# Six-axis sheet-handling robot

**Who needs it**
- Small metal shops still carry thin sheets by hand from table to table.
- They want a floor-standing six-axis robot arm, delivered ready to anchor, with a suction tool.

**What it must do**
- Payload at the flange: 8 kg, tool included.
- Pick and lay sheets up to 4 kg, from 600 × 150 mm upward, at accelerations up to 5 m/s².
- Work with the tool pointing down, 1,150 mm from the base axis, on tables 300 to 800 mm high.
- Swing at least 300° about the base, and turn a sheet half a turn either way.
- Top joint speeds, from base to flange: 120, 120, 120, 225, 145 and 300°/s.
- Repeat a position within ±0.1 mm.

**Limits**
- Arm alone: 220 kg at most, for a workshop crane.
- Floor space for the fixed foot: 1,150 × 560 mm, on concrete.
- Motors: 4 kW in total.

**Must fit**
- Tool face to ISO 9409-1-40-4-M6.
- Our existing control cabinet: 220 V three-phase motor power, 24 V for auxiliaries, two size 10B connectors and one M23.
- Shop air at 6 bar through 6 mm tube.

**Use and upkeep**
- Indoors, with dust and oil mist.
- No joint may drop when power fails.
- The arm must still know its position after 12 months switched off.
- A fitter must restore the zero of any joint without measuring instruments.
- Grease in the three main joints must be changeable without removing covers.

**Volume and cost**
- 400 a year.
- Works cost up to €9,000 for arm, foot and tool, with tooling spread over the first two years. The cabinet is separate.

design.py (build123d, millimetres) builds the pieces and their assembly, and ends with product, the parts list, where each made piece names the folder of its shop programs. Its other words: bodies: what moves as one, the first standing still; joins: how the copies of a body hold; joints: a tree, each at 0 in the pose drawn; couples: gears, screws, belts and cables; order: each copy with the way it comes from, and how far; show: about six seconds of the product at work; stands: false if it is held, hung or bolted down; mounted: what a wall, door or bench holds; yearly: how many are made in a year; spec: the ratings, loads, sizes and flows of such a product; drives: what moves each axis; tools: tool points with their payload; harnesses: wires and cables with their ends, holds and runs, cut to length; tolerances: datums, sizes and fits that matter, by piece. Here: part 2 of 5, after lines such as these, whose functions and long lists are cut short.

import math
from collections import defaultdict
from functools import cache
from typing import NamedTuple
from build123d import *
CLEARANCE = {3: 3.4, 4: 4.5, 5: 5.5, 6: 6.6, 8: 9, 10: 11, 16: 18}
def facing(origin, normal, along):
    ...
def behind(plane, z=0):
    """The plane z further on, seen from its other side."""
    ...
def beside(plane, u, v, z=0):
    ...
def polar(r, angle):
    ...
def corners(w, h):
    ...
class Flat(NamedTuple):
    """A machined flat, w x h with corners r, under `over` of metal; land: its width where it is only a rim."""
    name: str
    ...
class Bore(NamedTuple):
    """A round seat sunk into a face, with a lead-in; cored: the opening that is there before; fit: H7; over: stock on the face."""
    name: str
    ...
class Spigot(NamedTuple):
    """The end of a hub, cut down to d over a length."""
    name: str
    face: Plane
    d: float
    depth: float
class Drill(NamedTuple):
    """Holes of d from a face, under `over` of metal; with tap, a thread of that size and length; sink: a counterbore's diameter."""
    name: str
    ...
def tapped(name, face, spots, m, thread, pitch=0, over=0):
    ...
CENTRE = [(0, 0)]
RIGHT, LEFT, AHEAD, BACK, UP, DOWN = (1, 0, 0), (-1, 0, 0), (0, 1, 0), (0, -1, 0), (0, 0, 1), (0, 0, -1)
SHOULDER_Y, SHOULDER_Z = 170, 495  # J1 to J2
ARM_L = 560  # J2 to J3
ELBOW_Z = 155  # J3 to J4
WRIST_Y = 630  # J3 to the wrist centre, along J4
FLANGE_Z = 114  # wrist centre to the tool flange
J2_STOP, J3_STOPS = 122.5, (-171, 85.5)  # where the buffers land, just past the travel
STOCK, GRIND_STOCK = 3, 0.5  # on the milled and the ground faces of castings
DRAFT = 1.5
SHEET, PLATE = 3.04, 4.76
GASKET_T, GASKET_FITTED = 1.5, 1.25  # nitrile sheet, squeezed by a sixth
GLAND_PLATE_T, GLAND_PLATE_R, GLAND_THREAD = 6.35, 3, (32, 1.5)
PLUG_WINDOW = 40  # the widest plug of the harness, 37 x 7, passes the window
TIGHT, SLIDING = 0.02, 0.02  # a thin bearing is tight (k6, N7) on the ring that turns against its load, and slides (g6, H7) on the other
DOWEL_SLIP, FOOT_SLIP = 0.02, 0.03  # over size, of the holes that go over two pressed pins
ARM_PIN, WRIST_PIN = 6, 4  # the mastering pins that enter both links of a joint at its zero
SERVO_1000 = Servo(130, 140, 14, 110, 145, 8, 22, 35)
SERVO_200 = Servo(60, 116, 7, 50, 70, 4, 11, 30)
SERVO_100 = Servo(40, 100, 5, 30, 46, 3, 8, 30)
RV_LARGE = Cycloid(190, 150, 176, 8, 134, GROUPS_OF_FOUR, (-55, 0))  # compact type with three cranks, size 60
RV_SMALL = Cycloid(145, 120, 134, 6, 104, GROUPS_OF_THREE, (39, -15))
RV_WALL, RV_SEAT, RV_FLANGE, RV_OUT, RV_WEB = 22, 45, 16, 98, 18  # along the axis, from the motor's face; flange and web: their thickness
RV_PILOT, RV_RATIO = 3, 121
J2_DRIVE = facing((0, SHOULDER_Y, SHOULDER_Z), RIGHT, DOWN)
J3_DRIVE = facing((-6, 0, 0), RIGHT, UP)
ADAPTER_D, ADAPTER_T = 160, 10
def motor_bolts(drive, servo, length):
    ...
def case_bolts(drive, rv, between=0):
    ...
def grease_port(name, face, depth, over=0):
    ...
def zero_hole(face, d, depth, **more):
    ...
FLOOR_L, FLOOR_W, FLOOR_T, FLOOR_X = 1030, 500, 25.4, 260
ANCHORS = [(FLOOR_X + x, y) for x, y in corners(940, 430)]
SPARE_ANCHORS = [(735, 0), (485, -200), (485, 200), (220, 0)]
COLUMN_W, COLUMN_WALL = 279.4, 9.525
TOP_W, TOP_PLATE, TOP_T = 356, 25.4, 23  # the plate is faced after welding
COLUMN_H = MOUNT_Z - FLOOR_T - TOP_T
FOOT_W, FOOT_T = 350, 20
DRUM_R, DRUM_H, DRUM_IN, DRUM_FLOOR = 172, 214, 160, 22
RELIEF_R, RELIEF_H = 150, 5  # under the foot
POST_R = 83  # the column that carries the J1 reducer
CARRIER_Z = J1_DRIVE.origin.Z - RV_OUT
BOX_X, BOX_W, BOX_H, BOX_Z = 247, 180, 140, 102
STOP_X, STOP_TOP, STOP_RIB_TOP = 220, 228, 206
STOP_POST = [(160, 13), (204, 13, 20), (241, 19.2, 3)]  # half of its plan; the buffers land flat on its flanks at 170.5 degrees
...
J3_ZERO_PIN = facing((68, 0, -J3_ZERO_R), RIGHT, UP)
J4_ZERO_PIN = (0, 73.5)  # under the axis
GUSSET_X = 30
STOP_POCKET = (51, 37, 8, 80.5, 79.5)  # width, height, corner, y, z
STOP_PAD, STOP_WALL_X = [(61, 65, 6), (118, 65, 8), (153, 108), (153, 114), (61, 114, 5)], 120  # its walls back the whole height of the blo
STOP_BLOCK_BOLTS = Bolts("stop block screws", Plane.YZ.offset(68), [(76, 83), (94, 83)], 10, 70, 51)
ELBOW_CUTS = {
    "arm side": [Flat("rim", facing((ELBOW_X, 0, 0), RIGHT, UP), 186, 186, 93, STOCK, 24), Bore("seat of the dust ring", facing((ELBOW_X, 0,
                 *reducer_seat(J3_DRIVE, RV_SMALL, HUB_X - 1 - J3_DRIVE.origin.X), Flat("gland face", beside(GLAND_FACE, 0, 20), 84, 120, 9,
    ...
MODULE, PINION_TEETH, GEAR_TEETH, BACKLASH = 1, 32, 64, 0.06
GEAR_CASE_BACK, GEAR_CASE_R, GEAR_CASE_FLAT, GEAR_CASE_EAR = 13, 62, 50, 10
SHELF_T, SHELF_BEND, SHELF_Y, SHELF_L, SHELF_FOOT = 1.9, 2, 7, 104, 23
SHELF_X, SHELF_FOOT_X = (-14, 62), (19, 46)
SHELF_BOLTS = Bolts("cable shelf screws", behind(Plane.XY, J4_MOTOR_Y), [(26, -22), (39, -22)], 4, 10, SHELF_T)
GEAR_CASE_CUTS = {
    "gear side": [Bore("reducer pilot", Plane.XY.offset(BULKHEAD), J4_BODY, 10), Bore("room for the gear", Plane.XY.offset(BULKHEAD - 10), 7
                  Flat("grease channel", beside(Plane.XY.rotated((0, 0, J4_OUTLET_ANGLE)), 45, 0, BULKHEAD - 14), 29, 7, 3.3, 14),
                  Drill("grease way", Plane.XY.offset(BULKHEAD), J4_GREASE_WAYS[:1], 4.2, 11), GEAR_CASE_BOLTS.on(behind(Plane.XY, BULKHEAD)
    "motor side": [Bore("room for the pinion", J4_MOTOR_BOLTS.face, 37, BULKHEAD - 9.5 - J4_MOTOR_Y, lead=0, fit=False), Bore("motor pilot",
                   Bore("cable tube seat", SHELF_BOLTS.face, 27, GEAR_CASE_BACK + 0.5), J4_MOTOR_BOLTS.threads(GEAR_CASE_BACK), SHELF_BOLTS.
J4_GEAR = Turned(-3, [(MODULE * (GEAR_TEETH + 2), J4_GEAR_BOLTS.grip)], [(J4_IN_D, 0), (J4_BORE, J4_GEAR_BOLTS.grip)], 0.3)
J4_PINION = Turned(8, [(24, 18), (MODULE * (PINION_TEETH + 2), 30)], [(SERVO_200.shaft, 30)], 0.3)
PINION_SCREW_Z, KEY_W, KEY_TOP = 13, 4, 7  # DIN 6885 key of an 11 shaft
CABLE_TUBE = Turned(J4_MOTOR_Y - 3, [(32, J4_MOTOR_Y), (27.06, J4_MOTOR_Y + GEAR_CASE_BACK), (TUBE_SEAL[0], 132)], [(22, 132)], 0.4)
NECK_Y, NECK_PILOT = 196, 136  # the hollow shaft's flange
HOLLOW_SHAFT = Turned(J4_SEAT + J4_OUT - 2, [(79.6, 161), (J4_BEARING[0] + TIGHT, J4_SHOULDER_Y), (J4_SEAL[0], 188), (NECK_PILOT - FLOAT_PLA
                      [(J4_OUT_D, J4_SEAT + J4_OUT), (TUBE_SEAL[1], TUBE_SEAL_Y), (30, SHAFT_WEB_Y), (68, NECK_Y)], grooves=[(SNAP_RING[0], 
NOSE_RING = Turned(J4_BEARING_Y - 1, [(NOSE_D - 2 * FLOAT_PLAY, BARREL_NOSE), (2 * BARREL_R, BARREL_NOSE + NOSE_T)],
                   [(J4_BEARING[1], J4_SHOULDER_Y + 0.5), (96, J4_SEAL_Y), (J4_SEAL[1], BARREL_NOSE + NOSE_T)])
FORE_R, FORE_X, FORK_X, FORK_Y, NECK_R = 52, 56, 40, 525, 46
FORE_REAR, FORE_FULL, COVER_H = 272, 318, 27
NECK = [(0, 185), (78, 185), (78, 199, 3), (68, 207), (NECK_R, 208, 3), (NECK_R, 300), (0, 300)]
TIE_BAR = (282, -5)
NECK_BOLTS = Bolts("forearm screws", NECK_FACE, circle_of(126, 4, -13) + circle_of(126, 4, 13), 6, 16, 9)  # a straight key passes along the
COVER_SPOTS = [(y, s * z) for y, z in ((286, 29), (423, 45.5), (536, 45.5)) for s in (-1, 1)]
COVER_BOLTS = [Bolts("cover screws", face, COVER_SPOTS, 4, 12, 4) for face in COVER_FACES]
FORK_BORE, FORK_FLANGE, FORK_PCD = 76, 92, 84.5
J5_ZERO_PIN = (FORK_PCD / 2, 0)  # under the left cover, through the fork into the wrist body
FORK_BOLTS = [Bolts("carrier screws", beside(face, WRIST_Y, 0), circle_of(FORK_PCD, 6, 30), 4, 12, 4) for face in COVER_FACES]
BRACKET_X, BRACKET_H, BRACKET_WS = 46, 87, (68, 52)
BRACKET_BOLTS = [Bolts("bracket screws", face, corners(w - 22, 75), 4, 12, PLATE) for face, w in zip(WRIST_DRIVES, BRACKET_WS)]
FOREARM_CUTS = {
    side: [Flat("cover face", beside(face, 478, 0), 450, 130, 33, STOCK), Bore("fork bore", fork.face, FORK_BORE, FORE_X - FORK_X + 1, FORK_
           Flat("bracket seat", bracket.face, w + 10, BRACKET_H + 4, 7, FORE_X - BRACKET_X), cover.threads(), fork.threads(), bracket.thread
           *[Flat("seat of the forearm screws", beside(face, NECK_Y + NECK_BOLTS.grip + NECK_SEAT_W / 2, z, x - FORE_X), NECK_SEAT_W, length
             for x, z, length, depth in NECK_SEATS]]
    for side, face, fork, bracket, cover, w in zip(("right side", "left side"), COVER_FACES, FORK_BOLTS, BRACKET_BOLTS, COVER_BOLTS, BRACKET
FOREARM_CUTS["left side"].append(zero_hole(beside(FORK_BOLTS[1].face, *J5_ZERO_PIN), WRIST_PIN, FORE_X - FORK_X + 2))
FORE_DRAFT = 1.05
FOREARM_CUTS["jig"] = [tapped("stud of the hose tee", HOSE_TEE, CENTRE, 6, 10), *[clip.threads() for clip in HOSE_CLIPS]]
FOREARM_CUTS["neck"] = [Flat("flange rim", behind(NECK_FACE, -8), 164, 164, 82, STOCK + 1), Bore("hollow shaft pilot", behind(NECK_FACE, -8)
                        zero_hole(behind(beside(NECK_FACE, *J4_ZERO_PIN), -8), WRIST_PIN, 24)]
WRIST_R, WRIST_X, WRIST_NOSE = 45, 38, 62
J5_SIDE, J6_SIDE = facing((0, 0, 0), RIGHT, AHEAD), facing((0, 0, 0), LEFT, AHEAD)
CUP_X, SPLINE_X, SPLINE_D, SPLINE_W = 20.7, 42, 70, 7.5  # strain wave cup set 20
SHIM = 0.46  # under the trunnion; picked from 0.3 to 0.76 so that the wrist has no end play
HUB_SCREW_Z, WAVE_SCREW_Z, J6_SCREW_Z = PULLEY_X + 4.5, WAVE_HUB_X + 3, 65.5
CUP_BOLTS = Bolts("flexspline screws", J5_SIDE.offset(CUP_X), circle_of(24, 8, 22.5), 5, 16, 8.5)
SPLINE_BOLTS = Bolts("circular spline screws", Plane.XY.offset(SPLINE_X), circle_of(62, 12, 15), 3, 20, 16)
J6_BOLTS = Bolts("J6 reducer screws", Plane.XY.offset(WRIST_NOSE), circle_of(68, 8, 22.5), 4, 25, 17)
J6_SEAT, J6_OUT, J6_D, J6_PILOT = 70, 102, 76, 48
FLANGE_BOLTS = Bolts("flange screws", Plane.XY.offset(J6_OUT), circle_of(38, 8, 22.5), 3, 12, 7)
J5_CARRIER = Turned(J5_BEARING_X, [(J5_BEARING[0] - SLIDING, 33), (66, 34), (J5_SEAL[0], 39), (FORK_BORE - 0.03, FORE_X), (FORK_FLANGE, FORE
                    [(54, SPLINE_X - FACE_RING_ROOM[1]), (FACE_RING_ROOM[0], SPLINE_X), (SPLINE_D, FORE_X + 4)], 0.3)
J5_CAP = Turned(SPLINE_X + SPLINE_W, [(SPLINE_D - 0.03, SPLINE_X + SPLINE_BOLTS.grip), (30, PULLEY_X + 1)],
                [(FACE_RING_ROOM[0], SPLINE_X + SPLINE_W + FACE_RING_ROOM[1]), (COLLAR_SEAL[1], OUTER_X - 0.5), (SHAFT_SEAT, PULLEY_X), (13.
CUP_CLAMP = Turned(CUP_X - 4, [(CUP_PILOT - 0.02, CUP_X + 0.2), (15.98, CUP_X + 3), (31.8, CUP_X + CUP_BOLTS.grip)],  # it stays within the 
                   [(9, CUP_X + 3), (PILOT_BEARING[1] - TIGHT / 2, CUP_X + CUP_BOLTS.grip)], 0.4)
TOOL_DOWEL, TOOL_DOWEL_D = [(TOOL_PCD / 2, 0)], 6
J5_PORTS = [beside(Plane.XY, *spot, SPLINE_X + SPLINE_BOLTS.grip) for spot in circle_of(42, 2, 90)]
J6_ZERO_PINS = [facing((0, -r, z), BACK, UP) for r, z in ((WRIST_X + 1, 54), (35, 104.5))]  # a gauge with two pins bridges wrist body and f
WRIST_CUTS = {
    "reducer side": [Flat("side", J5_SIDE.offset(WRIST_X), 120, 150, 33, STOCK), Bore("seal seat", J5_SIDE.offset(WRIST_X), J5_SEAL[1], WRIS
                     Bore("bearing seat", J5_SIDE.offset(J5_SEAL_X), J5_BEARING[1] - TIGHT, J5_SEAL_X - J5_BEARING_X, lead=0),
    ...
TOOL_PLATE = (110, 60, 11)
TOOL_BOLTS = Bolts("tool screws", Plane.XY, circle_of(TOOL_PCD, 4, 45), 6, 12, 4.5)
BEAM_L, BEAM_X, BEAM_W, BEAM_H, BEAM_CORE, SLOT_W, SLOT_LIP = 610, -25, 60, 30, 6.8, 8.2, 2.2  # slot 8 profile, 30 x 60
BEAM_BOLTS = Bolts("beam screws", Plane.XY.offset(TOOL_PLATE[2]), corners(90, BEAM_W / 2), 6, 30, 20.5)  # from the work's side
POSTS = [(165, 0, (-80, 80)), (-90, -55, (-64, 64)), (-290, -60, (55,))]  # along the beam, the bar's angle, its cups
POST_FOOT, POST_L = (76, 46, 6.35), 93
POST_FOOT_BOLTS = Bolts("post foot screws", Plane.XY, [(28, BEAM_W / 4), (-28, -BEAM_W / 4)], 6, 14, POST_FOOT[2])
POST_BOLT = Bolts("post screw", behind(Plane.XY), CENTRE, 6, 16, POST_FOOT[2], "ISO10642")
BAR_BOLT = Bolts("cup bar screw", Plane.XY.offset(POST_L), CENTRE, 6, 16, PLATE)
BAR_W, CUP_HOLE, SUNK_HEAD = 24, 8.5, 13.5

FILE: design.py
# ================================================================ Shapes that the pieces share
def outline(points):
    """A polygon of (u, v), or (u, v, radius) where the corner is round."""
    with BuildSketch() as sketch:
        with BuildLine():
            Polyline(*[p[:2] for p in points], close=True)
        make_face()
        for u, v, r in (p for p in points if len(p) == 3):
            fillet(sketch.vertices().sort_by_distance((u, v, 0))[0], r)
    face = sketch.face()
    return face if face.normal_at().Z > 0 else -face


def disc(r, u=0, v=0):
    return Face(Wire.make_circle(r, Plane((u, v, 0))))


def panel(w, h, r, u=0, v=0):
    return outline([(u + x, v + y, r) if r else (u + x, v + y) for x, y in corners(w, h)])


def pear(r, small, x):
    """The outline round a circle r at the origin and a smaller one at x, to its left."""
    a = math.degrees(math.acos((r - small) / -x))
    (p, q), (u, v) = polar(r, 180 - a), polar(small, 180 - a)
    with BuildSketch() as sketch:
        with BuildLine():
            ThreePointArc((p, -q), (r, 0), (p, q))
            Line((p, q), (x + u, v))
            ThreePointArc((x + u, v), (x - small, 0), (x + u, -v))
            Line((x + u, -v), (p, -q))
        make_face()
    return sketch.face()


def prism(plane, shape, start, end, draft=0, edge=0):
    """The shape, on that plane, drawn from start to end; it narrows by draft, and its far edge is rounded."""
    with BuildPart() as body:
        extrude(plane.offset(start) * (shape if end > start else -shape), amount=abs(end - start), taper=draft)
        if edge:
            fillet(body.faces().sort_by(Axis(plane.origin, plane.z_dir))[-1 if end > start else 0].edges(), edge)
    return body.part


def parted(plane, shape, start, end, draft=DRAFT, edge=0):
    """The same, drafted both ways from a parting on the plane."""
    return prism(plane, shape, 0, start, draft, edge) + prism(plane, shape, 0, end, draft, edge)


def spun(points, plane=Plane.XY):
    """An outline of (radius, z), revolved about the plane's normal."""
    with BuildPart() as body:
        revolve(plane.location * (Plane.XZ * outline(points)), axis=Axis(plane.origin, plane.z_dir))
    return body.part


def rod(plane, d, start, end):
    return Solid.make_cylinder(d / 2, abs(end - start), plane.offset(min(start, end)))


def ring(outer, inner, start, end):
    return spun([(inner / 2, start), (outer / 2, start), (outer / 2, end), (inner / 2, end)])


def contour(piece, inside=False):
    """(diameter, z) along the outside or the bore of a turned piece, with the lead-ins."""
    steps, sign, z, points = piece.inside if inside else piece.outside, -1 if inside else 1, piece.start, []
    for k, (d, end) in enumerate(steps):
        before, after = [min(piece.lead, sign * (d - steps[n][0]) / 2) if 0 <= n < len(steps) else piece.lead for n in (k - 1, k + 1)]
        points += [(d - 2 * sign * before, z), (d, z + before)] if before > 0 else [(d, z)]
        points += [(d, end - after), (d - 2 * sign * after, end)] if after > 0 else [(d, end)]
        z = end
    return [p for p, q in zip(points, [None] + points) if not q or math.dist(p, q) > 1e-6]


def turned(piece):
    bore = contour(piece, True) or [(0, piece.start), (0, piece.outside[-1][1])]
    with BuildPart() as body:
        add(spun([(d / 2, z) for d, z in contour(piece) + bore[::-1]]))
        for d, width, z in piece.grooves:
            add(ring(d + 10, d, z - width, z), mode=Mode.SUBTRACT)
    return body.part


@cache
def hole_shape(d, depth, tap, thread, over, sink, point):
    wall = [(0, over + 0.2), (sink / 2, over + 0.2), (sink / 2, 0)] if sink else [(0, over + 0.2)]
    top = wall[-1][1]
    if not d:
        return spun(wall + [(0, 0)])
    wall += [(tap / 2, top), (tap / 2, -thread), (d / 2, -thread)] if tap else [(d / 2, top)]
    return spun(wall + [(d / 2, -depth), (0, -depth - point * d)])


def cuts(*features):
    """The room that flats, bores, spigots and holes take out of a piece."""
    rooms = []
    for f in features:
        if isinstance(f, Flat):
            rooms.append(prism(f.face, disc(f.r) if f.w == f.h == 2 * f.r else panel(f.w, f.h, f.r), 0, f.over + 0.5))
        elif isinstance(f, Bore):
            mouth = [(f.d / 2 + f.lead, 0), (f.d / 2, -f.lead)] if f.lead else [(f.d / 2, 0)]
            rooms.append(spun([(0, f.over), *[(mouth[0][0], f.over)] * (f.over > 0), *mouth, (f.d / 2, -f.depth), (0, -f.depth)], f.face))
        elif isinstance(f, Spigot):
            rooms.append(spun([(f.d / 2, 1), (f.d / 2 + 12, 1), (f.d / 2 + 12, -f.depth), (f.d / 2, -f.depth)], f.face))
        else:
            shape = hole_shape(f.d, f.depth, f.tap, f.thread, f.over, f.sink, f.point).solid()
            rooms.append([shape.moved(beside(f.face, *spot).location) for spot in f.spots])
    return rooms


def machined(blank, *features):
    with BuildPart() as piece:
        add(blank)
        for room in cuts(*features):
            add(room, mode=Mode.SUBTRACT)
    return piece.part


def all_of(setups):
    return [feature for features in setups.values() for feature in features]


def blend(builder, boss, radius):
    """Adds the boss to a casting, with a fillet where they meet."""
    whole = (builder.part + boss).solid()
    add(whole.fillet(radius, new_edges(builder.part, boss, combined=whole)), mode=Mode.REPLACE)


# ================================================================ Castings: the skin, the room inside, the machined piece
@cache
def base_skin():
    with BuildPart() as skin:
        add(spun([(0, 10), (DRUM_R + 2.5, 10), (DRUM_R + 2.5, FOOT_T), (DRUM_R + 0.3, FOOT_T + 1.5, 3), (DRUM_R - 3.5, DRUM_H, 2), (0, DRUM_H)], Plane.XY.rotated((0, 0, 90))))
        add(prism(Plane.XY, panel(FOOT_W + 4, FOOT_W + 4, 19), -STOCK, FOOT_T, 1.1, 1.5))
        blend(skin, prism(Plane.XY, panel(140, BOX_W + 4, 3, BOX_X + STOCK + 1.5 - 70), BOX_Z - BOX_H / 2, BOX_Z + BOX_H / 2, 1.1, 2), 6)  # connector box
        add(prism(BOX_FACE, panel(220, 180, 0), GRIND_STOCK, 20), mode=Mode.SUBTRACT)
        post = prism(Plane.XY, outline([(x, -y, *r) for x, y, *r in STOP_POST] + STOP_POST[::-1]), BOX_Z + BOX_H / 2 - 4, STOP_TOP + STOCK, DRAFT)
        blend(skin, post - spun([(0, STOP_RIB_TOP), (DISC_R + 4, STOP_RIB_TOP, 8), (DISC_R + 5, 240), (0, 240)], Plane.XY.rotated((0, 0, 90))), 5)  # J1 stop post, on a rib from the drum
        add(prism(Plane.XY, panel(74, 100, 0, STOP_X - 18), BOX_Z + BOX_H / 2 - 4, STOP_RIB_TOP, DRAFT) & prism(Plane.YZ, outline(STOP_FLARE), 0, BOX_X))
    return skin.part


@cache
def base_room():
    """The ring in which the harness rolls, and the connector box"""
    top = CARRIER_Z + RV_PILOT + STOCK
    with BuildPart() as room:
        add(spun([(0, top), (POST_R - 2, top, 3), (POST_R + 8, DRUM_FLOOR, 12), (DRUM_IN + 2, DRUM_FLOOR, 12), (DRUM_IN, DRUM_H + 1), (0, DRUM_H + 1)]))
        add(prism(BOX_FACE, panel(BOX_W - 30, BOX_H - 20, 10), -130, 10) - prism(BOX_FACE, outline(ROOF_RIB), -131, -3))
        add(prism(BASE_CLIP.face, panel(44, 22, 8, 10), -6, 0, 10), mode=Mode.SUBTRACT)
    return room.part


@cache
def base_hollow():
    """Under the column, where the carrier screws go in"""
    top = CARRIER_Z - RV_WEB - STOCK
    return spun([(0, -10), (RELIEF_R + 4, -10), (RELIEF_R, RELIEF_H, 3), (POST_R - 7.5, RELIEF_H, 4), (POST_R - 10.5, top, 5), (0, top)])


def make_base():
    with BuildPart() as base:
        add(base_skin())
        add([base_room(), base_hollow()], mode=Mode.SUBTRACT)
    return machined(base.part, *all_of(BASE_CUTS))


def reducer_room(drive, rv, mouth):
    """The stepped opening that is cast for a reducer and its input gear."""
    return spun([(0, -8), (18, -8), (19, RV_WALL + STOCK), (rv.body / 2 - 4, RV_WALL + STOCK, 3), (rv.body / 2 - 3, RV_SEAT + STOCK), (rv.flange / 2 - 2.5, RV_SEAT + STOCK, 3),
                 (rv.flange / 2 - 1, mouth + 5), (0, mouth + 5)], drive)


@cache
def turret_walls():
    """Cheeks and front wall, round the J1 motor."""
    upright = Plane.XY.rotated((0, 0, -90))
    with BuildPart() as walls:
        add(parted(Plane.YZ, outline(CHEEK), -CHEEK_OUT, CHEEK_OUT, 1.1))
        add(rod(upright, 2 * TURRET_R, 220, 470), mode=Mode.INTERSECT)
        fillet([e for face in walls.faces().filter_by(Plane.YZ) for e in face.edges() if e.center().Z > 240], 7)
        blend(walls, prism(SIDE_FACE, panel(SIDE_W + 8, SIDE_H + 8, 13), -24, GRIND_STOCK, 8), 7)
        cove = [(CHEEK_OUT - 1, 275), (CHEEK_OUT, DECK_Z - 1, 15), (CHEEK_OUT + 22, DECK_Z - 2), (CHEEK_OUT + 22, 232)]
        add(prism(Plane.XZ, outline(cove + [(-p[0], *p[1:]) for p in cove[::-1]]), -120, 120) & rod(upright, 2 * TURRET_R - 1, 220, 300))
        inner = rod(upright, 2 * TURRET_R - 22, 220, 470)
        add(prism(Plane.XY, panel(2 * CHEEK_IN, 400, 0), 220, 470) & (inner + prism(Plane.XY, panel(300, 200, 0, 0, -100), 220, 470)), mode=Mode.SUBTRACT)
        add(parted(Plane.YZ, outline(CHEEK_RECESS), -CHEEK_WEB, CHEEK_WEB, 0, 4) & rod(Plane.XY, 2 * TURRET_R - 24, 220, 470), mode=Mode.SUBTRACT)
        add(spun(SCOOP, J2_DRIVE.rotated((180, 0, 0))), mode=Mode.SUBTRACT)
    return walls.part


@cache
def turret_shoulder():
    with BuildPart() as shoulder:
        add(spun(SHOULDER, J2_DRIVE))
        for angle in (135, 225):  # clamping lugs on its cone
            blend(shoulder, prism(J2_DRIVE, disc(13, *polar(106, angle)), 38, 10, 6, 5), 2)
        add(prism(Plane.YZ, outline([(27, 432, 4), (84, 396, 20), (146, 360), (150, 500), (54, 530)]), 33.5, LUG_X - CAST_ROOM, 1))  # heel
        add(prism(Plane.YZ, outline([(22, 428, 4), (84, 394), (110, 420), (70, CHEEK_TOP), (22, CHEEK_TOP, 4)]), 60, CHEEK_WEB + 2))  # bridge to the right cheek
        add(prism(Plane.YZ, outline([(100, 440), (112, 350, 20), (148, 300), (150, 440)]), 4, 16))  # web
        add(prism(Plane.YZ, panel(22, 36, 4, SHOULDER_Y, SHOULDER_Z + J2_ZERO_R - 8), 74, 60, DRAFT, 2))  # J2 zero lug
        at_stop = beside(facing(J2_DRIVE.origin, RIGHT, (0, *polar(1, -J2_STOP))), LUG_BUFFER.origin.Y + BUFFER[1], 0)
        add(prism(at_stop, outline(J2_STOP_BLOCK), 45, 105, 1.1, 2) - rod(J2_DRIVE, 2 * CRADLE_R + 6, 40, 110))  # forward stop
    return shoulder.part


def turret_pockets():
    """The battery's, and the cable box's."""
    return [prism(SIDE_FACE, panel(*SIDE_WINDOW, SIDE_WINDOW_R), GRIND_STOCK, -SIDE_DEPTH, CABLE_BOX_DRAFT), prism(LID_FACE, outline(LID_WINDOW), STOCK, CABLE_BOX_X - LID_FACE.origin.X, CABLE_BOX_DRAFT)]


@cache
def turret_casting():
    with BuildPart() as turret:
        add(spun(DISC))
        add(turret_walls())
        add(turret_shoulder())
        add(rod(J2_DRIVE, 2 * CRADLE_R, SHOULDER_X + STOCK, 130), mode=Mode.SUBTRACT)
        add(prism(LID_FACE, outline(CABLE_BOX), CABLE_BOX_X - LID_FACE.origin.X, STOCK, CABLE_BOX_DRAFT))
        add(prism(SIDE_FACE, panel(SIDE_WINDOW[0] + 14, SIDE_WINDOW[1] + 14, 13), -28, -SIDE_DEPTH - BACK_WALL, 5, 4))  # back of the battery pocket
        pad = (prism(Plane.XY, panel(PAD_W + 2, 120, 5, 0, PAD_Y - 60), DISC_Z + 4, PAD_Z + STOCK, DRAFT) & rod(Plane.XY, 2 * DISC_R - 1, 200, 300)).solid()
        add(pad.fillet(6, [e for e in pad.edges() if e.center().Y < -170 and e.bounding_box().size.Z > 30]))
        add(prism(DOG_FACE, panel(DOG_FOOT + 5, 26, 5), -8, GRIND_STOCK, 8) & rod(Plane.XY, 2 * DISC_R - 1, 200, 300))
        add(prism(CHEEK_BUFFER, disc(13), -20, 0, 3))
        add([prism(DISC_CLIP.face, panel(44, 22, 8, 10), -6, 0, 10), prism(DECK_CLIP.face, panel(32, 20, 8, 6), -7, 0, 10)])
        add([rod(Plane.XY, ADAPTER_D - 8, 200, 250), reducer_room(J2_DRIVE, RV_LARGE, SHOULDER_X), *turret_pockets(),
             prism(Plane.XY, panel(*CABLE_HOLE[2:], 14, *CABLE_HOLE[:2]), 200, 270)], mode=Mode.SUBTRACT)
    return turret.part


def make_turret():
    return machined(turret_casting(), *all_of(TURRET_CUTS))


def arm_outline(inset=0):
    """Two hubs and the hollow flanks that touch both."""
    head_r = math.hypot(WAIST + FLANK_R, ARM_L - WAIST_Z) - FLANK_R
    foot = Vector(WAIST + FLANK_R, WAIST_Z).normalized() * (HUB_R - inset)
    head = Vector(WAIST + FLANK_R, WAIST_Z - ARM_L).normalized() * (head_r - inset) + (0, ARM_L)
    with BuildSketch() as sketch:
        with BuildLine():
            ThreePointArc((-foot.X, foot.Y), (0, inset - HUB_R), foot)
            ThreePointArc(foot, (WAIST - inset, WAIST_Z), head)
            ThreePointArc(head, (0, ARM_L + head_r - inset), (-head.X, head.Y))
            ThreePointArc((-head.X, head.Y), (inset - WAIST, WAIST_Z), (-foot.X, foot.Y))
        make_face()
    return sketch.face()


def arm_taper(x0, inset0, x1, inset1):
    return Solid.make_loft([(Plane.YZ.offset(x) * arm_outline(inset)).outer_wire() for x, inset in ((x0, inset0), (x1, inset1))], ruled=True)


def across_arm(points):
    return prism(Plane.XZ, outline(points), -120, 120)


@cache
def arm_skin():
    """The arm with its cable channel, before its inner side is hollowed."""
    with BuildPart() as skin:
        add(arm_taper(HUB_X - STOCK, 0, 200, ARM_TAPER * (200 - HUB_X + STOCK)))
        add(across_arm(ARM_OUTER), mode=Mode.INTERSECT)
        fillet([e for e in skin.edges() if e.bounding_box().min.X > 100], 6)
        with BuildPart(mode=Mode.SUBTRACT):
            add(arm_taper(110, ARM_WALL + 7, 205, ARM_WALL + 3.5))
            add(across_arm(ARM_FLOOR), mode=Mode.INTERSECT)
            for y, z in ARM_COVER_BOLTS.spots:
                add(prism(ARM_FACE, panel(40, 20, 9, y + math.copysign(11, y), z), -70, 14, DRAFT), mode=Mode.SUBTRACT)
        add(prism(Plane.YZ, panel(TROUGH_W, 276, 12, 0, 304), 160, 110, 3) & Pos(-SPINE_H, 0, 0) * across_arm(ARM_FLOOR), mode=Mode.SUBTRACT)
        add(spun(HEAD_COLLAR, facing((0, 0, ARM_L), RIGHT, DOWN)))
        add(prism(Plane.YZ, disc(57, 0, ARM_L), 170, HEAD_OUT + RV_WEB + STOCK, 2, 4), mode=Mode.SUBTRACT)
        add(prism(Plane.YZ, panel(54, 34, 8, 0, 472), 140, 112, 3, 3), mode=Mode.SUBTRACT)
    return skin.part


@cache
def arm_relief():
    """The room on the arm's inner side, between its hubs, flanks, ribs and lugs."""
    with BuildPart() as room:
        add(arm_taper(60, ARM_WALL - 1, 150, ARM_WALL + 3))
        add(across_arm(ARM_POCKET), mode=Mode.INTERSECT)
        add(prism(Plane.YZ, panel(SPINE_W, 320, 0, 0, 295), 100, 160) - Pos(-SPINE_H, 0, 0) * across_arm(ARM_POCKET), mode=Mode.SUBTRACT)
        crest = prism(Plane.XY, outline([(127, -80), (160, -80), (160, 80), (127, 80), (127, 52), (134, 30, 10), (134, -30, 10), (127, -52)]), 0, ARM_L)
        for z, slant in ARM_RIBS:
            line = [(y, z + slant * RIB_SLANT * (abs(y) - 25) / 30) for y in (-78, -25, 25, 78)]
            add(prism(Plane.YZ, outline([(y, z - 3) for y, z in line] + [(y, z + 3) for y, z in line[::-1]]), 120, 155) & crest, mode=Mode.SUBTRACT)
        add(across_arm(ARM_INNER))
        add(spun([(CRADLE_R - CAST_ROOM - 1, 45), (CRADLE_R - CAST_ROOM, CHEEK_OUT + CAST_ROOM, 5), (150, CHEEK_OUT + CAST_ROOM + 1), (150, 45)], facing((0, 0, 0), RIGHT, DOWN)))  # passes the turret's cheek
        add([spun([(0, 40), (r + 1.5, 40), (r - 1, 150), (0, 150)], facing((0, 0, z), RIGHT, way)) for r, z, way in ((HUB_R, 0, DOWN), (HEAD_R, ARM_L, UP))], mode=Mode.SUBTRACT)
        add(prism(Plane.YZ, panel(64, 26, 3, LUG_BUFFER.origin.Y - 32, LUG_BUFFER.origin.Z), 150, LUG_X, 0, 2), mode=Mode.SUBTRACT)  # J2 stop lug
        add(prism(Plane.YZ, panel(70, 22, 6, 0, ARM_L - J3_ZERO_R - 2), 140, 77, DRAFT, 3), mode=Mode.SUBTRACT)  # J3 zero lug
        add([prism(Plane.YZ, disc(rv.body / 2, 0, z), 50, out - RV_PILOT - 2, 2, 3) for z, rv, out in ((0, RV_LARGE, RV_OUT), (ARM_L, RV_SMALL, HEAD_OUT))])
    return room.part


def make_lower_arm():
    with BuildPart() as arm:
        add(arm_skin())
        add(arm_relief(), mode=Mode.SUBTRACT)
    return machined(arm.part, *all_of(ARM_CUTS))


def bulge(wall, start):
    """The swelling on the barrel's left that holds the J4 motor."""
    r = BARREL_R - wall - 0.5
    rows = [(start, r, BULGE_R - wall, BULGE_X), (BULGE_END, r, BULGE_R - wall, BULGE_X), (BULGE_END + 26 - wall, r - 2, BULGE_R - wall, -27)]
    return Solid.make_loft([(J4_AXIS.offset(y) * pear(*sizes)).outer_wire() for y, *sizes in rows], ruled=True)


def conduit_box():
    with BuildPart() as box:
        add(prism(Plane.XY, outline(ELBOW_BOX), 90, 230))
        add(prism(Plane.YZ, panel(300, 107, 0, 100, ELBOW_Z + 3), 30, 140, 1.1), mode=Mode.INTERSECT)
        fillet([e for face in (box.faces().sort_by(Axis.Z)[k] for k in (0, -1)) for e in face.edges()], 3)
    return box.part


def stop_buttress():
    """The pad under the J3 stop block, and the two walls that tie it into the conduit box."""
    w, h, r, y, z = STOP_POCKET
    with BuildPart() as buttress:
        add(prism(Plane.YZ, outline(STOP_PAD), GUSSET_X - 4, STOP_WALL_X, 1.1))
        add(prism(Plane.YZ, panel(2 * w, 2 * h, r, y - w / 2 - 2, z - h / 2 - 2), STOP_WALL_X, ELBOW_X + STOCK, 1.1), mode=Mode.SUBTRACT)
    return buttress.part


@cache
def elbow_skin():
    with BuildPart() as skin:
        add(parted(Plane.YZ, outline(ELBOW_BLOCK), J3_DRIVE.origin.X + 1, ELBOW_X - 1, edge=3))
        blend(skin, rod(J4_AXIS.rotated((0, -90, 0)), 2 * BARREL_R, BARREL_REAR - STOCK, BARREL_NOSE + STOCK), 2.5)
        add(parted(Plane.YZ, outline(GUSSET), -4, GUSSET_X, edge=3))
        add(bulge(0, BARREL_REAR - STOCK))
        add(prism(behind(J3_DRIVE), panel(136, 140, 14), -2, STOCK, 5))
        add(spun([(0, 24), (ELBOW_HUB_R - 14, 24), (ELBOW_HUB_R + 1, 36, 3), (ELBOW_HUB_R, ELBOW_X + STOCK), (0, ELBOW_X + STOCK)], facing((0, 0, 0), RIGHT, UP)))
        add(prism(Plane.YZ, panel(24, 32, 4, 0, 6 - J3_ZERO_R), 38, J3_ZERO_PIN.origin.X, DRAFT, 2))  # J3 zero lug
        blend(skin, conduit_box(), 3)
        add(stop_buttress())
        blend(skin, prism(EJECTOR_FACE, panel(50, 40, 6, 0, 5), -14, 0, 8), 1.5)
    return skin.part


@cache
def elbow_room():
    """The barrel's two chambers, and the cable way that passes the bulkhead"""
    r, rim = BARREL_R - BARREL_WALL, BARREL_REAR + 14
    with BuildPart() as room:
        add(spun([(0, BARREL_REAR - 5), (r - 5.5, BARREL_REAR - 5), (r - 5.5, rim), (r, rim + 8), (r, BULKHEAD + 1, 3), (63, BULKHEAD + 1), (60, BULKHEAD - STOCK), (J4_BODY / 2 - STOCK, BULKHEAD - STOCK),
                  (J4_BODY / 2 - STOCK, J4_SEAT + STOCK), (58, J4_SEAT + STOCK), (62, J4_SEAT - 2), (r, J4_SEAT - 2, 4), (r, 150), (NOSE_D / 2 - STOCK, 162), (NOSE_D / 2 - STOCK, BARREL_NOSE + 5),
                  (0, BARREL_NOSE + 5)], J4_AXIS))
        add(bulge(BARREL_WALL, rim + 4))
        add(prism(J4_AXIS, pear(r - 6, BULGE_R - 13, BULGE_X), BARREL_REAR - 5, rim + 6))
        add(parted(Plane.XY.offset(ELBOW_Z + 3), outline([(52, 26), (68, 28), (ELBOW_BOX_X - 10, 92, 8), (ELBOW_BOX_X - 10, 146, 6), (52, 148)]), -44, 44, 0) - rod(J4_AXIS, 128, 70, 110))
    return room.part


def make_elbow_housing():
    with BuildPart() as elbow:
        add(elbow_skin())
        add([elbow_room(), reducer_room(J3_DRIVE, RV_SMALL, ELBOW_X - J3_DRIVE.origin.X)], mode=Mode.SUBTRACT)
    return machined(elbow.part, *all_of(ELBOW_CUTS))


def elbow_cover_body(wall):
    low, knee = -2 - wall, 27 - wall / 3
    rows = [(low, BARREL_R - 0.5, BULGE_R, BULGE_X), (knee, BARREL_R - 2.5, BULGE_R - 2, BULGE_X), (55 - wall, 50, 27, -58)]
    with BuildPart() as body:
        add(Solid.make_loft([(Plane.XY.offset(z) * pear(r - wall, small - wall, x)).outer_wire() for z, r, small, x in rows], ruled=True))
        fillet(body.edges().filter_by_position(Axis.Z, knee - 0.1, knee + 0.1), 10)
        fillet(body.faces().sort_by(Axis.Z)[-1].edges(), 3)
        add(spun([(0, low), (BARREL_R - wall, low), (BARREL_R - 1 - wall, knee, 10), (REAR_CAP_R + 1 - wall / 2, REAR_COVER_L - wall, 4), (0, REAR_COVER_L - wall)]))
    return body.part


def outlet_outline(wider, lower=0):
    half, foot = OUTLET_W / 2 + wider, -OUTLET_W / 2 - lower
    return outline([(-half, foot), (half, foot), (half, half, half - 1), (-half, half, half - 1)])


@cache
def elbow_cover_casting():
    with BuildPart() as cover:
        add(elbow_cover_body(0))
        with BuildPart(mode=Mode.SUBTRACT):
            add(elbow_cover_body(4.5))
            add([prism(Plane.XY, disc(6.5, *spot), 50, -8, 1.5) for spot in REAR_BOLTS.spots], mode=Mode.SUBTRACT)
        add(prism(LEAD_OUTLET, outlet_outline(0, 4), -9, 5), mode=Mode.SUBTRACT)
    return cover.part


ELBOW_COVER_CUTS = {"rim": [Flat("joint face", behind(beside(Plane.XY, -11, 0)), 210, 190, 33, 2), REAR_BOLTS.on(Plane.XY).holes_from_joint()], "outside": [REAR_BOLTS.on(Plane.XY).holes(34)._replace(d=0)]}


def make_elbow_cover():
    return machined(elbow_cover_casting(), *all_of(ELBOW_COVER_CUTS))


def forearm_outline(inset=0):
    r = FORE_R - inset
    with BuildSketch() as sketch:
        add(outline([(FORE_REAR + inset, 15 - r, 10), (FORE_FULL, -r, 30), (WRIST_Y, -r), (WRIST_Y, r), (FORE_FULL, r, 30), (FORE_REAR + inset, r - 15, 10)]))
        with Locations((WRIST_Y, 0)):
            Circle(r)
    return sketch.face()

@cache
def forearm_skin():
    with BuildPart() as skin:
        add(parted(Plane.YZ, forearm_outline(-1), -FORE_X - STOCK, FORE_X + STOCK, FORE_DRAFT))
        blend(skin, spun(NECK, facing((0, 0, 0), AHEAD, UP)), 6)
        add(parted(Plane.YZ, outline([(200, -40), (200, -62), (225, -57, 20), (304, -57, 3), (306, -40)]), -7, 7, 3))  # keel
        add(parted(Plane.YZ, outline([(200, -30), (200, -52), (262, -52, 3), (264, -30)]), -24, 2, 3, 1))  # clamping lug beside it
        add(parted(Plane.YZ, panel(80, 12, 0, 240), -NECK_R - 5, NECK_R + 5, DRAFT, 2))  # side ribs
        add(parted(Plane.YZ, outline([(190, -44), (190, -81, 2), (209, -81, 3), (210, -68, 2), (234, -66, 4), (236, -44)]), -8, 8, 3))  # J4 zero lug
    return skin.part


@cache
def forearm_room():
    """The neck's bore, the motor bay with its two windows, and the gap of the fork."""
    with BuildPart() as room:
        add(rod(facing((0, 0, 0), AHEAD, UP), 68, 180, 330))
        add(parted(Plane.YZ, outline([(296, -34, 6), (322, -45, 10), (FORK_Y - 8, -45, 6), (FORK_Y - 8, 45, 6), (322, 45, 10), (296, 34, 6)]), -33, 33, 0, 4))
        add(prism(Plane.YZ, panel(212, 66, 10, 406), -FORE_X - 5, FORE_X + 5))
        add(prism(Plane.XY, panel(2 * FORK_X, 200, 4, 0, FORK_Y + 100), -60, 60))
        add(rod(beside(Plane.YZ, WRIST_Y, 0), FORK_BORE - 8, -FORE_X - 5, FORE_X + 5))
        bridge = beside(Plane.XY, 0, *TIE_BAR)  # for the harness tie
        add(prism(bridge, panel(80, 24, 0), -5, 0) - [prism(bridge, panel(12, 12, 3, x), -6, 1) for x in (-9.5, 9.5)], mode=Mode.SUBTRACT)
    return room.part


def make_forearm():
    with BuildPart() as forearm:
        add(forearm_skin())
        add(forearm_room(), mode=Mode.SUBTRACT)
    return machined(forearm.part, *all_of(FOREARM_CUTS))


def forearm_cover_body(wall):
    top = COVER_H - wall
    with BuildPart() as body:
        add(prism(Plane.XY, forearm_outline(wall), -2 - wall, 40, 2))
        add(prism(Plane.XZ, outline([(FORE_REAR - 10, -10), (700, -10), (700, top - 9), (WRIST_Y + 22, top, 80), (FORE_FULL - 2, top, 30), (FORE_REAR - 10, top - 21)]), -60, 60), mode=Mode.INTERSECT)
        fillet([e for e in body.edges() if e.bounding_box().min.Z > 0], 6 - wall)
    return body.part


@cache
def forearm_cover_casting():
    with BuildPart() as cover:
        add(forearm_cover_body(0))
        with BuildPart(mode=Mode.SUBTRACT):
            add(forearm_cover_body(4))
            add([prism(Plane.XY, disc(7, *spot), 30, -8, 2) for spot in COVER_SPOTS], mode=Mode.SUBTRACT)
    return cover.part


FOREARM_COVER_CUTS = {"rim": [Flat("joint face", behind(beside(Plane.XY, 478, 0)), 450, 126, 33, 2)], "outside": [COVER_BOLTS[0].on(Plane.XY).holes(COVER_H - 4)]}


def make_forearm_cover():
    return machined(forearm_cover_casting(), *all_of(FOREARM_COVER_CUTS))


@cache
def wrist_casting():
    with BuildPart() as wrist:
        add(parted(Plane.YZ, disc(WRIST_R + 1), -WRIST_X - STOCK, WRIST_X + STOCK))
        add(parted(Plane.YZ, panel(2 * WRIST_X + 2, WRIST_NOSE + STOCK + 0.5, 0, 0, (WRIST_NOSE + STOCK + 0.5) / 2), -WRIST_X - STOCK, WRIST_X + STOCK))
        add([prism(Plane.XY, outline([(sx * 30, sy * 40), (sx * 44, sy * 26), (sx * 44, sy * 40)]), 40, 70) for sx in (-1, 1) for sy in (-1, 1)], mode=Mode.SUBTRACT)
        add(prism(J5_SIDE, disc(35), WRIST_X + 5, CUP_X + STOCK, 5, 3), mode=Mode.SUBTRACT)
        add(prism(J6_SIDE, disc(22), WRIST_X + 5, 0, 3, 5), mode=Mode.SUBTRACT)
    return wrist.part


def make_wrist_body():
    return machined(wrist_casting(), *all_of(WRIST_CUTS))


def cable_cover_room():
    return prism(Plane.XY, outline(CABLE_COVER_ROOM), -2, CABLE_COVER_H - 4.5, DRAFT)


@cache
def cable_cover_casting():
    with BuildPart() as cover:
        add(prism(Plane.XY, outline(CABLE_COVER), -2, CABLE_COVER_H, 1.1))
        add(spun([(0, -2), (DISC_R, -2), (DISC_R - 1.2, CABLE_COVER_H), (0, CABLE_COVER_H)]), mode=Mode.INTERSECT)
        fillet([e for e in cover.edges() if e.center().Y < -180 and e.bounding_box().size.Z > 40], 4)
        fillet(cover.faces().sort_by(Axis.Z)[-1].edges(), 2)
        add(prism(beside(CABLE_COVER_RIDGE, 0, -CABLE_COVER_H), outline([(2, 1), (0, -3, 1), (-20, 1)]), -28, 30) & prism(Plane.XY, outline(CABLE_COVER), CABLE_COVER_H - 3, CABLE_COVER_H + 3, 30))
        add(prism(Plane.XY, outline([(-70, -182, 4), (70, -182, 4), (70, -134, 4), (-50, -134), (-50, -114), (-70, -114, 4)]), -2, CABLE_COVER_BOLTS.grip, 3))
        add(cable_cover_room(), mode=Mode.SUBTRACT)
    return cover.part


CABLE_COVER_CUTS = {"rim": [Flat("joint face", behind(beside(Plane.XY, 0, -140)), 176, 150, 33, 2), CABLE_COVER_BOLTS.on(Plane.XY).holes_from_joint()]}


def make_cable_cover():
    return machined(cable_cover_casting(), *all_of(CABLE_COVER_CUTS))


# ================================================================ Plates and sections
def plate(shape, thickness, windows=(), holes=(), *features):
    """A flat piece with its cut windows, its cut holes (diameter, spots), and what is machined afterwards."""
    with BuildPart() as piece:
        with BuildSketch():
            add(shape)
            for window in windows:
                add(window, mode=Mode.SUBTRACT)
            for d, spots in holes:
                with Locations(*spots):
                    Circle(d / 2, mode=Mode.SUBTRACT)
        extrude(amount=thickness)
    return machined(piece.part, *features)


FLOOR_PLATE_CUTS = [Drill("anchor holes", Plane.XY.offset(FLOOR_T), ANCHORS + SPARE_ANCHORS, CLEARANCE[16], FLOOR_T + 1)]


def make_floor_plate():
    return plate(panel(FLOOR_L, FLOOR_W, 5, FLOOR_X), FLOOR_T, (), (), *FLOOR_PLATE_CUTS)


def make_pedestal_column():
    with BuildPart() as column:
        with BuildSketch():
            RectangleRounded(COLUMN_W, COLUMN_W, 2 * COLUMN_WALL)
            RectangleRounded(COLUMN_W - 2 * COLUMN_WALL, COLUMN_W - 2 * COLUMN_WALL, COLUMN_WALL, mode=Mode.SUBTRACT)
        extrude(amount=COLUMN_H)
    return column.part


PEDESTAL_TOP_CUTS = [Flat("seat of the robot", Plane.XY.offset(TOP_T), TOP_W + 24, TOP_W + 24, 33, TOP_PLATE - TOP_T, 140),
                     FOOT_BOLTS.on(Plane.XY.offset(TOP_T)).threads(TOP_T), Drill("dowel holes", Plane.XY.offset(TOP_T), FOOT_DOWELS, FOOT_DOWEL[0] - TIGHT, FOOT_DOWEL_SUNK, reamed=True, point=0.3)]


def pedestal_top_blank():
    return plate(panel(TOP_W, TOP_W, 12), TOP_PLATE, [disc(80)])


def make_pedestal_top():
    return machined(pedestal_top_blank(), *PEDESTAL_TOP_CUTS)


CONNECTOR_PLATE_CUTS = [tapped(name, Plane.XY.offset(PLATE), spots, m, PLATE + 3, pitch) for name, spots, m, pitch in (
    ("socket screws", [(x + u, y + v) for x, y in HOODS for u, v in HOOD_SCREWS], 4, 0), ("round socket", [ROUND_PLUG], 20, 1.5), ("air union", [AIR_INLET], 14, 1), ("earth stud", [EARTH_STUD], 4, 0))]


def make_connector_plate():
    return plate(panel(BOX_W - 2, BOX_H - 2, 4), PLATE, [panel(*HOOD_WINDOW, 3, *at) for at in HOODS], [(CLEARANCE[5], BOX_BOLTS.spots)], *CONNECTOR_PLATE_CUTS)


ZERO_PLATE_CUTS = {"top": [Drill("dowel holes", Plane.XY.offset(ZERO_T), ZERO_DOWELS, ZERO_DOWEL[0] + DOWEL_SLIP, ZERO_T + 1.5, reamed=True)],
                   "jig": [ZERO_BOLTS.on(Plane.XY).holes(), zero_hole(facing((ZERO_L / 2, 0, ZERO_T / 2), RIGHT, AHEAD), ARM_PIN, ZERO_L + 2)]}


def make_zero_plate():
    return plate(outline([(x, -y, *r) for x, y, *r in ZERO_PLATE] + ZERO_PLATE[::-1]), ZERO_T, (), (), *all_of(ZERO_PLATE_CUTS))


SIDE_PLATE_CUTS = [Drill("clinch standoffs", Plane.XY.offset(SHEET), BOARD_HOLES, 4.2, SHEET + 1)]


def make_side_plate():
    return plate(panel(SIDE_W, SIDE_H, SIDE_R), SHEET, (), [(CLEARANCE[4], SIDE_BOLTS.spots)], *SIDE_PLATE_CUTS)


def make_side_gasket():
    return plate(panel(SIDE_W, SIDE_H, SIDE_R), GASKET_T, [panel(*SIDE_WINDOW, SIDE_WINDOW_R)], [(CLEARANCE[4], SIDE_BOLTS.spots)])


def make_trunnion_shim():
    return plate(disc(FORK_FLANGE / 2), SHIM, holes=[(FORK_BORE + 0.4, CENTRE), (CLEARANCE[4], FORK_BOLTS[1].spots + [J5_ZERO_PIN])])


def make_battery_board():
    return plate(panel(BOARD_W, BOARD_H, 3), BOARD_T, holes=[(3.2, BOARD_HOLES), (3.8, CELL_PEGS)])


def make_cable_box_lid():
    return plate(outline(LID), SHEET, holes=[(CLEARANCE[4], LID_BOLTS.spots)])


def make_lid_gasket():
    return plate(outline(LID), GASKET_T, [outline(LID_WINDOW)], [(CLEARANCE[4], LID_BOLTS.spots)])


def gland_plate_cuts(bolts):
    return [tapped("conduit gland", Plane.XY.offset(GLAND_PLATE_T), CENTRE, GLAND_THREAD[0], GLAND_PLATE_T + 3, GLAND_THREAD[1]), bolts._replace(face=Plane.XY, grip=GLAND_PLATE_T).holes()]


def gland_plate(size, bolts):
    return plate(panel(*size, GLAND_PLATE_R), GLAND_PLATE_T, (), (), *gland_plate_cuts(bolts))


def gland_gasket(size, bolts):
    return plate(panel(*size, GLAND_PLATE_R), GASKET_T, holes=[(PLUG_WINDOW, CENTRE), (CLEARANCE[bolts.m], bolts.spots)])


def make_entry_plate():
    return gland_plate(ENTRY_PLATE, ENTRY_BOLTS)


def make_entry_gasket():
    return gland_gasket(ENTRY_PLATE, ENTRY_BOLTS)


def make_gland_plate():
    return gland_plate(GLAND_PLATE, GLAND_PLATE_BOLTS)


def make_gland_gasket():
    return gland_gasket(GLAND_PLATE, GLAND_PLATE_BOLTS)


def make_union_plate():
    return plate(panel(*UNION_PLATE, 3), SHEET, holes=[(14.5, CENTRE), (CLEARANCE[4], UNION_PLATE_BOLTS.spots)])


def make_arm_cover():
    (low, high), (low_notch, high_notch) = ARM_COVER_ENDS, ARM_COVER_NOTCHES
    half = [(38, low, 4), (69, low, 6), (56, 220, 900), (52, 330, 900), (54, high, 6), (30, high, 4)]
    return plate(outline([(0, low_notch, 20), *half, (0, high_notch, 18), *[(-y, z, r) for y, z, r in half[::-1]]]), PLATE, holes=[(CLEARANCE[4], ARM_COVER_BOLTS.spots)])


def bracket_cuts(servo):
    top = Plane.XY.offset(PLATE)
    return [Bore("motor pilot", top, servo.spigot, PLATE + 0.5, servo.spigot - 2, 0), motor_bolts(Plane.XY, servo, 0).on(top).threads(PLATE)]


def motor_bracket(k, servo):
    """Its slots let the motor slide back to tighten the belt"""
    slots = [panel(CLEARANCE[4] + 5, CLEARANCE[4], 2.2, *spot) for spot in BRACKET_BOLTS[k].spots]
    return plate(panel(BRACKET_WS[k], BRACKET_H, 5), PLATE, slots, (), *bracket_cuts(servo))


def make_j5_motor_bracket():
    return motor_bracket(0, SERVO_200)


def make_j6_motor_bracket():
    return motor_bracket(1, SERVO_100)


SHELF_TIES = [(0, SHELF_L - 8), (52, 30)]
SHELF_SLOTS = [(x + side, z) for x, z in SHELF_TIES for side in (-6, 6)]
SHELF_SLOT = (3, 7)


def shelf_outline(start):
    """Seen square to the shelf, from its foot's end at `start`."""
    (left, right), (low, high) = SHELF_X, SHELF_FOOT_X
    with BuildSketch() as sketch:
        add(outline([(low, start), (high, start), (high, -9, 2), (right, -12, 3), (right, -SHELF_L, 6), (left, -SHELF_L, 6), (left, -48, 6), (low, -9, 3)]))
        add([panel(*SHELF_SLOT, 1, x, -z) for x, z in SHELF_SLOTS], mode=Mode.SUBTRACT)
    return sketch.face()


def make_cable_shelf():
    """The harness is tied to it where it turns onto the J4 axis"""
    y, t = SHELF_Y, SHELF_T
    section = outline([(y + SHELF_FOOT, 0), (y, 0, SHELF_BEND + t), (y, -SHELF_L), (y + t, -SHELF_L), (y + t, -t, SHELF_BEND), (y + SHELF_FOOT, -t)])
    with BuildPart() as shelf:
        add(prism(Plane.YZ, section, -100, 100))
        add(prism(Plane.XZ, shelf_outline(1), 0, -100), mode=Mode.INTERSECT)
        with Locations(*[(x, -v) for x, v in SHELF_BOLTS.spots]):
            Hole(CLEARANCE[4] / 2, 2 * t)
    return shelf.part


def beam_slots():
    """The place of each T-slot's mouth, with y pointing out of the beam."""
    return [Location((x, s * BEAM_H / 2), 90 - 90 * s) for x in (-BEAM_W / 4, BEAM_W / 4) for s in (-1, 1)] + [Location((s * BEAM_W / 2, 0), -90 * s) for s in (-1, 1)]


def beam_section():
    half = [(SLOT_W / 2, 1), (SLOT_W / 2, -SLOT_LIP), (8.2, -SLOT_LIP), (8.2, -5), (4.2, -9)]
    slot = outline(half + [(-u, v) for u, v in half[::-1]])
    with BuildSketch() as section:
        RectangleRounded(BEAM_W, BEAM_H, 2)
        with Locations(*beam_slots()):
            add(slot, mode=Mode.SUBTRACT)
        with GridLocations(BEAM_W / 2, 0, 2, 1):
            Circle(BEAM_CORE / 2, mode=Mode.SUBTRACT)
        add(outline([(4.6, 12.8), (-4.6, 12.8), (-4.6, 9), (-9, 4.5), (-9, -4.5), (-4.6, -9), (-4.6, -12.8), (4.6, -12.8), (4.6, -9), (9, -4.5), (9, 4.5), (4.6, 9)]), mode=Mode.SUBTRACT)
    return section.face()


TOOL_BEAM_CUTS = [BEAM_BOLTS.on(beside(Plane.XY, -BEAM_X, 0, -BEAM_H / 2)).holes(BEAM_H - BEAM_BOLTS.grip)]


def make_tool_beam():
    return machined(prism(Plane.YZ, beam_section(), -BEAM_L / 2, BEAM_L / 2), *TOOL_BEAM_CUTS)


def make_post_foot():
    with BuildPart() as foot:
        add(plate(panel(*POST_FOOT[:2], 4), POST_FOOT[2], holes=[(CLEARANCE[6], POST_FOOT_BOLTS.spots)]))
        with Locations(behind(Plane.XY)):
            CounterSinkHole(CLEARANCE[6] / 2, SUNK_HEAD / 2, counter_sink_angle=90)
    return foot.part


def cup_bar(cups):
    ends = min(0, *cups), max(cups)
    return plate(panel(ends[1] - ends[0] + BAR_W, BAR_W, 10, sum(ends) / 2), PLATE, holes=[(CLEARANCE[6], CENTRE), (CUP_HOLE, [(x, 0) for x in cups])])


def make_long_cup_bar():
    return cup_bar(POSTS[0][2])


def make_short_cup_bar():
    return cup_bar(POSTS[1][2])


def make_single_cup_bar():
    return cup_bar(POSTS[2][2])


# ================================================================ Milled pieces
DOG_SIDES = [facing((s * DOG_W / 2, *DOG_BUFFER), (s, 0, 0), AHEAD) for s in (1, -1)]
DOG_CUTS = {"underside": [DOG_BOLTS.on(Plane.XY).holes_from_joint(), Drill("dowel holes", behind(Plane.XY), DOG_DOWELS, DOG_DOWEL[0] + DOWEL_SLIP, DOG_BOLTS.grip + 1, reamed=True)],
            "jig": [tapped("buffer studs", DOG_SIDES[0], CENTRE, 6, DOG_W + 2)]}


def dog_outlines():
    """The plan of its foot, and of the nose that hangs past the disc."""
    back, front = DOG_NOSE
    return outline(DOG + [(-x, y, r) for x, y, r in DOG[::-1]]), panel(DOG_W, front - back, 2, 0, (front + back) / 2)


def make_stop_dog():
    foot, nose = dog_outlines()
    with BuildPart() as dog:
        extrude(foot, amount=DOG_BOLTS.grip)
        extrude(nose, amount=-DOG_DROP)
    return machined(dog.part, *all_of(DOG_CUTS))


STOP_BLOCK_CUTS = [STOP_BLOCK_BOLTS.on(Plane.XY).holes()]


def stop_block_outline():
    """Its far sides lie on the pocket's walls; its near sides are where the two buffers' faces stand at the J3 stops."""
    (w, h, r, y, z), reach = STOP_POCKET, HEAD_BUFFER_Y + BUFFER[1]
    with BuildSketch() as sketch:
        add(panel(2 * w - 0.1, 2 * h - 0.1, r, y - w / 2, z - h / 2))
        for side, angle in zip((-1, 1), J3_STOPS):
            add(panel(200, 400, 0, side * (reach - 100)).rotate(Axis.Z, angle), mode=Mode.SUBTRACT)
        fillet([v for v in sketch.vertices() if (v.X < y) != (v.Y < z)], 5)
        fillet(sketch.vertices().sort_by_distance((0, 0, 0))[0], 1.5)
    return sketch.face()


def make_stop_block():
    return machined(prism(Plane.XY, stop_block_outline(), 0, STOP_BLOCK_BOLTS.grip), *STOP_BLOCK_CUTS)


def gear_case_outline(ear):
    """Flat on the right, where the harness passes; the ear carries the motor."""
    with BuildSketch() as sketch:
        add(pear(GEAR_CASE_R, 22, -J4_OFFSET))
        if ear:
            half = SERVO_200.frame / 2
            add(outline([polar(GEAR_CASE_R, 120), (-J4_OFFSET - half, half - 3, 6), (-J4_OFFSET - half, 3 - half, 6), polar(GEAR_CASE_R, 240)]))
        add(panel(40, 140, 0, GEAR_CASE_FLAT + 20), mode=Mode.SUBTRACT)
    return sketch.face()


def make_j4_gear_case():
    with BuildPart() as case:
        add(prism(Plane.XY, gear_case_outline(True), J4_MOTOR_Y, J4_MOTOR_Y + GEAR_CASE_EAR))
        add(prism(Plane.XY, gear_case_outline(False), J4_MOTOR_Y + GEAR_CASE_EAR, BULKHEAD))
    return machined(case.part, *all_of(GEAR_CASE_CUTS))


TOOL_PILOT = (24.97, 3.5)  # ISO 9409-1-40
TOOL_ADAPTER_CUTS = {"flange side": [Drill("dowel hole", behind(Plane.XY), TOOL_DOWEL, TOOL_DOWEL_D, 7, reamed=True)],
                     "beam side": [TOOL_BOLTS.holes(TOOL_PLATE[2] - TOOL_BOLTS.grip), BEAM_BOLTS.threads(TOOL_PLATE[2])]}


def make_tool_adapter():
    with BuildPart() as adapter:
        add(prism(Plane.XY, panel(*TOOL_PLATE[:2], 5), 0, TOOL_PLATE[2]))
        Cylinder(TOOL_PILOT[0] / 2, TOOL_PILOT[1], align=(Align.CENTER, Align.CENTER, Align.MAX))
        chamfer(adapter.faces().sort_by(Axis.Z)[0].edges(), 0.5)
    return machined(adapter.part, *all_of(TOOL_ADAPTER_CUTS))


# ================================================================ Turned pieces
J1_ADAPTER_CUTS = {"motor side": [motor_bolts(Plane.XY, SERVO_1000, 25).threads()],
                   "reducer side": [case_bolts(Plane.XY, RV_LARGE, ADAPTER_T)._replace(grip=ADAPTER_T).holes()],
                   "grease": [Drill("grease way", behind(Plane.XY), [J1_GREASE], 5, RV_WALL + 1), grease_port("grease inlet", beside(behind(Plane.XY), *J1_GREASE), 13)]}
HOLLOW_SHAFT_CUTS = {"reducer end": [J4_SHAFT_BOLTS.on(Plane.XY.offset(J4_SEAT + J4_OUT)).holes_from_joint()], "flange": [NECK_BOLTS.on(Plane.XY.offset(NECK_Y)).threads(8)]}
NOSE_RING_CUTS = {"face": [NOSE_BOLTS.on(Plane.XY.offset(BARREL_NOSE)).holes(NOSE_T - NOSE_BOLTS.grip),
                           Drill("way for the zero pin", Plane.XY.offset(BARREL_NOSE + NOSE_T), [J4_ZERO_PIN], WRIST_PIN + 1, NOSE_T + 0.3)]}
J4_GEAR_CUTS = {"face": [J4_GEAR_BOLTS.on(Plane.XY).holes()]}
J4_PINION_CUTS = {"jig": [tapped("set screw", facing((12, 0, PINION_SCREW_Z), RIGHT, AHEAD), CENTRE, 4, 7)]}
FORK_HOLES = FORK_BOLTS[0].on(Plane.XY.offset(FORE_X)).holes()
TRUNNION_CUTS = {"flange": [FORK_HOLES, FORK_HOLES._replace(name="way for the zero pin", spots=[J5_ZERO_PIN])]}
J5_CARRIER_CUTS = {"flange": [FORK_HOLES, SPLINE_BOLTS.threads()]}
J5_CAP_CUTS = {"face": [SPLINE_BOLTS.on(Plane.XY.offset(SPLINE_X + SPLINE_W))._replace(grip=SPLINE_BOLTS.grip - SPLINE_W).holes(), *[tapped("grease port", face, CENTRE, 5, 10) for face in J5_PORTS]]}
CUP_CLAMP_CUTS = {"face": [CUP_BOLTS.on(Plane.XY.offset(CUP_X + 3))._replace(grip=CUP_BOLTS.grip - 3).holes()]}
J6_PORT = facing((J6_D / 2, 0, J6_SCREW_Z), RIGHT, UP)  # for grease, and for the key of the wave generator's set screw
J6_HOUSING_CUTS = {"flange": [J6_BOLTS._replace(grip=J6_SEAT - WRIST_NOSE).holes()], "jig": [tapped("grease port", J6_PORT, CENTRE, 5, 7)._replace(depth=27)]}
TOOL_FLANGE_CUTS = {"face": [FLANGE_BOLTS.holes(FLANGE_Z - J6_OUT - FLANGE_BOLTS.grip), TOOL_BOLTS.on(Plane.XY.offset(FLANGE_Z)).threads(FLANGE_Z - J6_OUT),
                             Drill("dowel hole", Plane.XY.offset(FLANGE_Z), TOOL_DOWEL, TOOL_DOWEL_D, 7, reamed=True)],
                    "jig": [zero_hole(J6_ZERO_PINS[1], WRIST_PIN, 6, point=0.3)]}
TOOL_POST_CUTS = {"jig": [POST_BOLT.threads(), BAR_BOLT.threads()]}


def make_j1_motor_adapter():
    return machined(turned(J1_ADAPTER), *all_of(J1_ADAPTER_CUTS))


def make_hollow_shaft():
    return machined(turned(HOLLOW_SHAFT), *all_of(HOLLOW_SHAFT_CUTS))


def make_nose_ring():
    return machined(turned(NOSE_RING), *all_of(NOSE_RING_CUTS))


def make_cable_tube():
    return turned(CABLE_TUBE)


def flank(teeth, r):
    """Half a 20 degree involute tooth's angle at the radius r."""
    base = MODULE * teeth / 2 * math.cos(math.radians(20))
    involute = lambda a: math.tan(a) - a
    return math.degrees((math.pi / 2 - BACKLASH / MODULE) / teeth + involute(math.radians(20)) - involute(math.acos(min(1, base / r))))


def spur_teeth(teeth):
    radii = [MODULE * (teeth / 2 + h) for h in (-1.25, 0, 1.1)]
    with BuildSketch() as sketch:
        with BuildLine():
            for k in range(teeth):
                rise, fall, following = [[polar(r, 360 * n / teeth + side * flank(teeth, r)) for r in radii] for n, side in ((k, -1), (k, 1), (k + 1, -1))]
                add([Edge.make_three_point_arc(*rise), Edge.make_line(rise[2], fall[2]), Edge.make_three_point_arc(*fall[::-1]), Edge.make_line(fall[0], following[0])])
        make_face()
    return sketch.face()


def make_j4_gear():
    with BuildPart() as gear:
        add(turned(J4_GEAR))
        add(prism(Plane.XY, spur_teeth(GEAR_TEETH), -5, 10), mode=Mode.INTERSECT)
    return machined(gear.part, *all_of(J4_GEAR_CUTS))


def keyway(w, top, start, end):
    return prism(Plane.XY, panel(top, w, 0, top / 2), start, end)


def make_j4_pinion():
    with BuildPart() as pinion:
        add(turned(J4_PINION))
        add(prism(Plane.XY, spur_teeth(PINION_TEETH), 0, 40), mode=Mode.INTERSECT)
        add(keyway(KEY_W, KEY_TOP + 0.3, 0, 40), mode=Mode.SUBTRACT)
    return machined(pinion.part, *all_of(J4_PINION_CUTS))


def make_j5_carrier():
    return machined(turned(J5_CARRIER), *all_of(J5_CARRIER_CUTS))


def make_j5_cap():
    return machined(turned(J5_CAP), *all_of(J5_CAP_CUTS))


def make_flexspline_clamp():
    return machined(turned(CUP_CLAMP), *all_of(CUP_CLAMP_CUTS))


CENTRE_DEPTH = 1.8
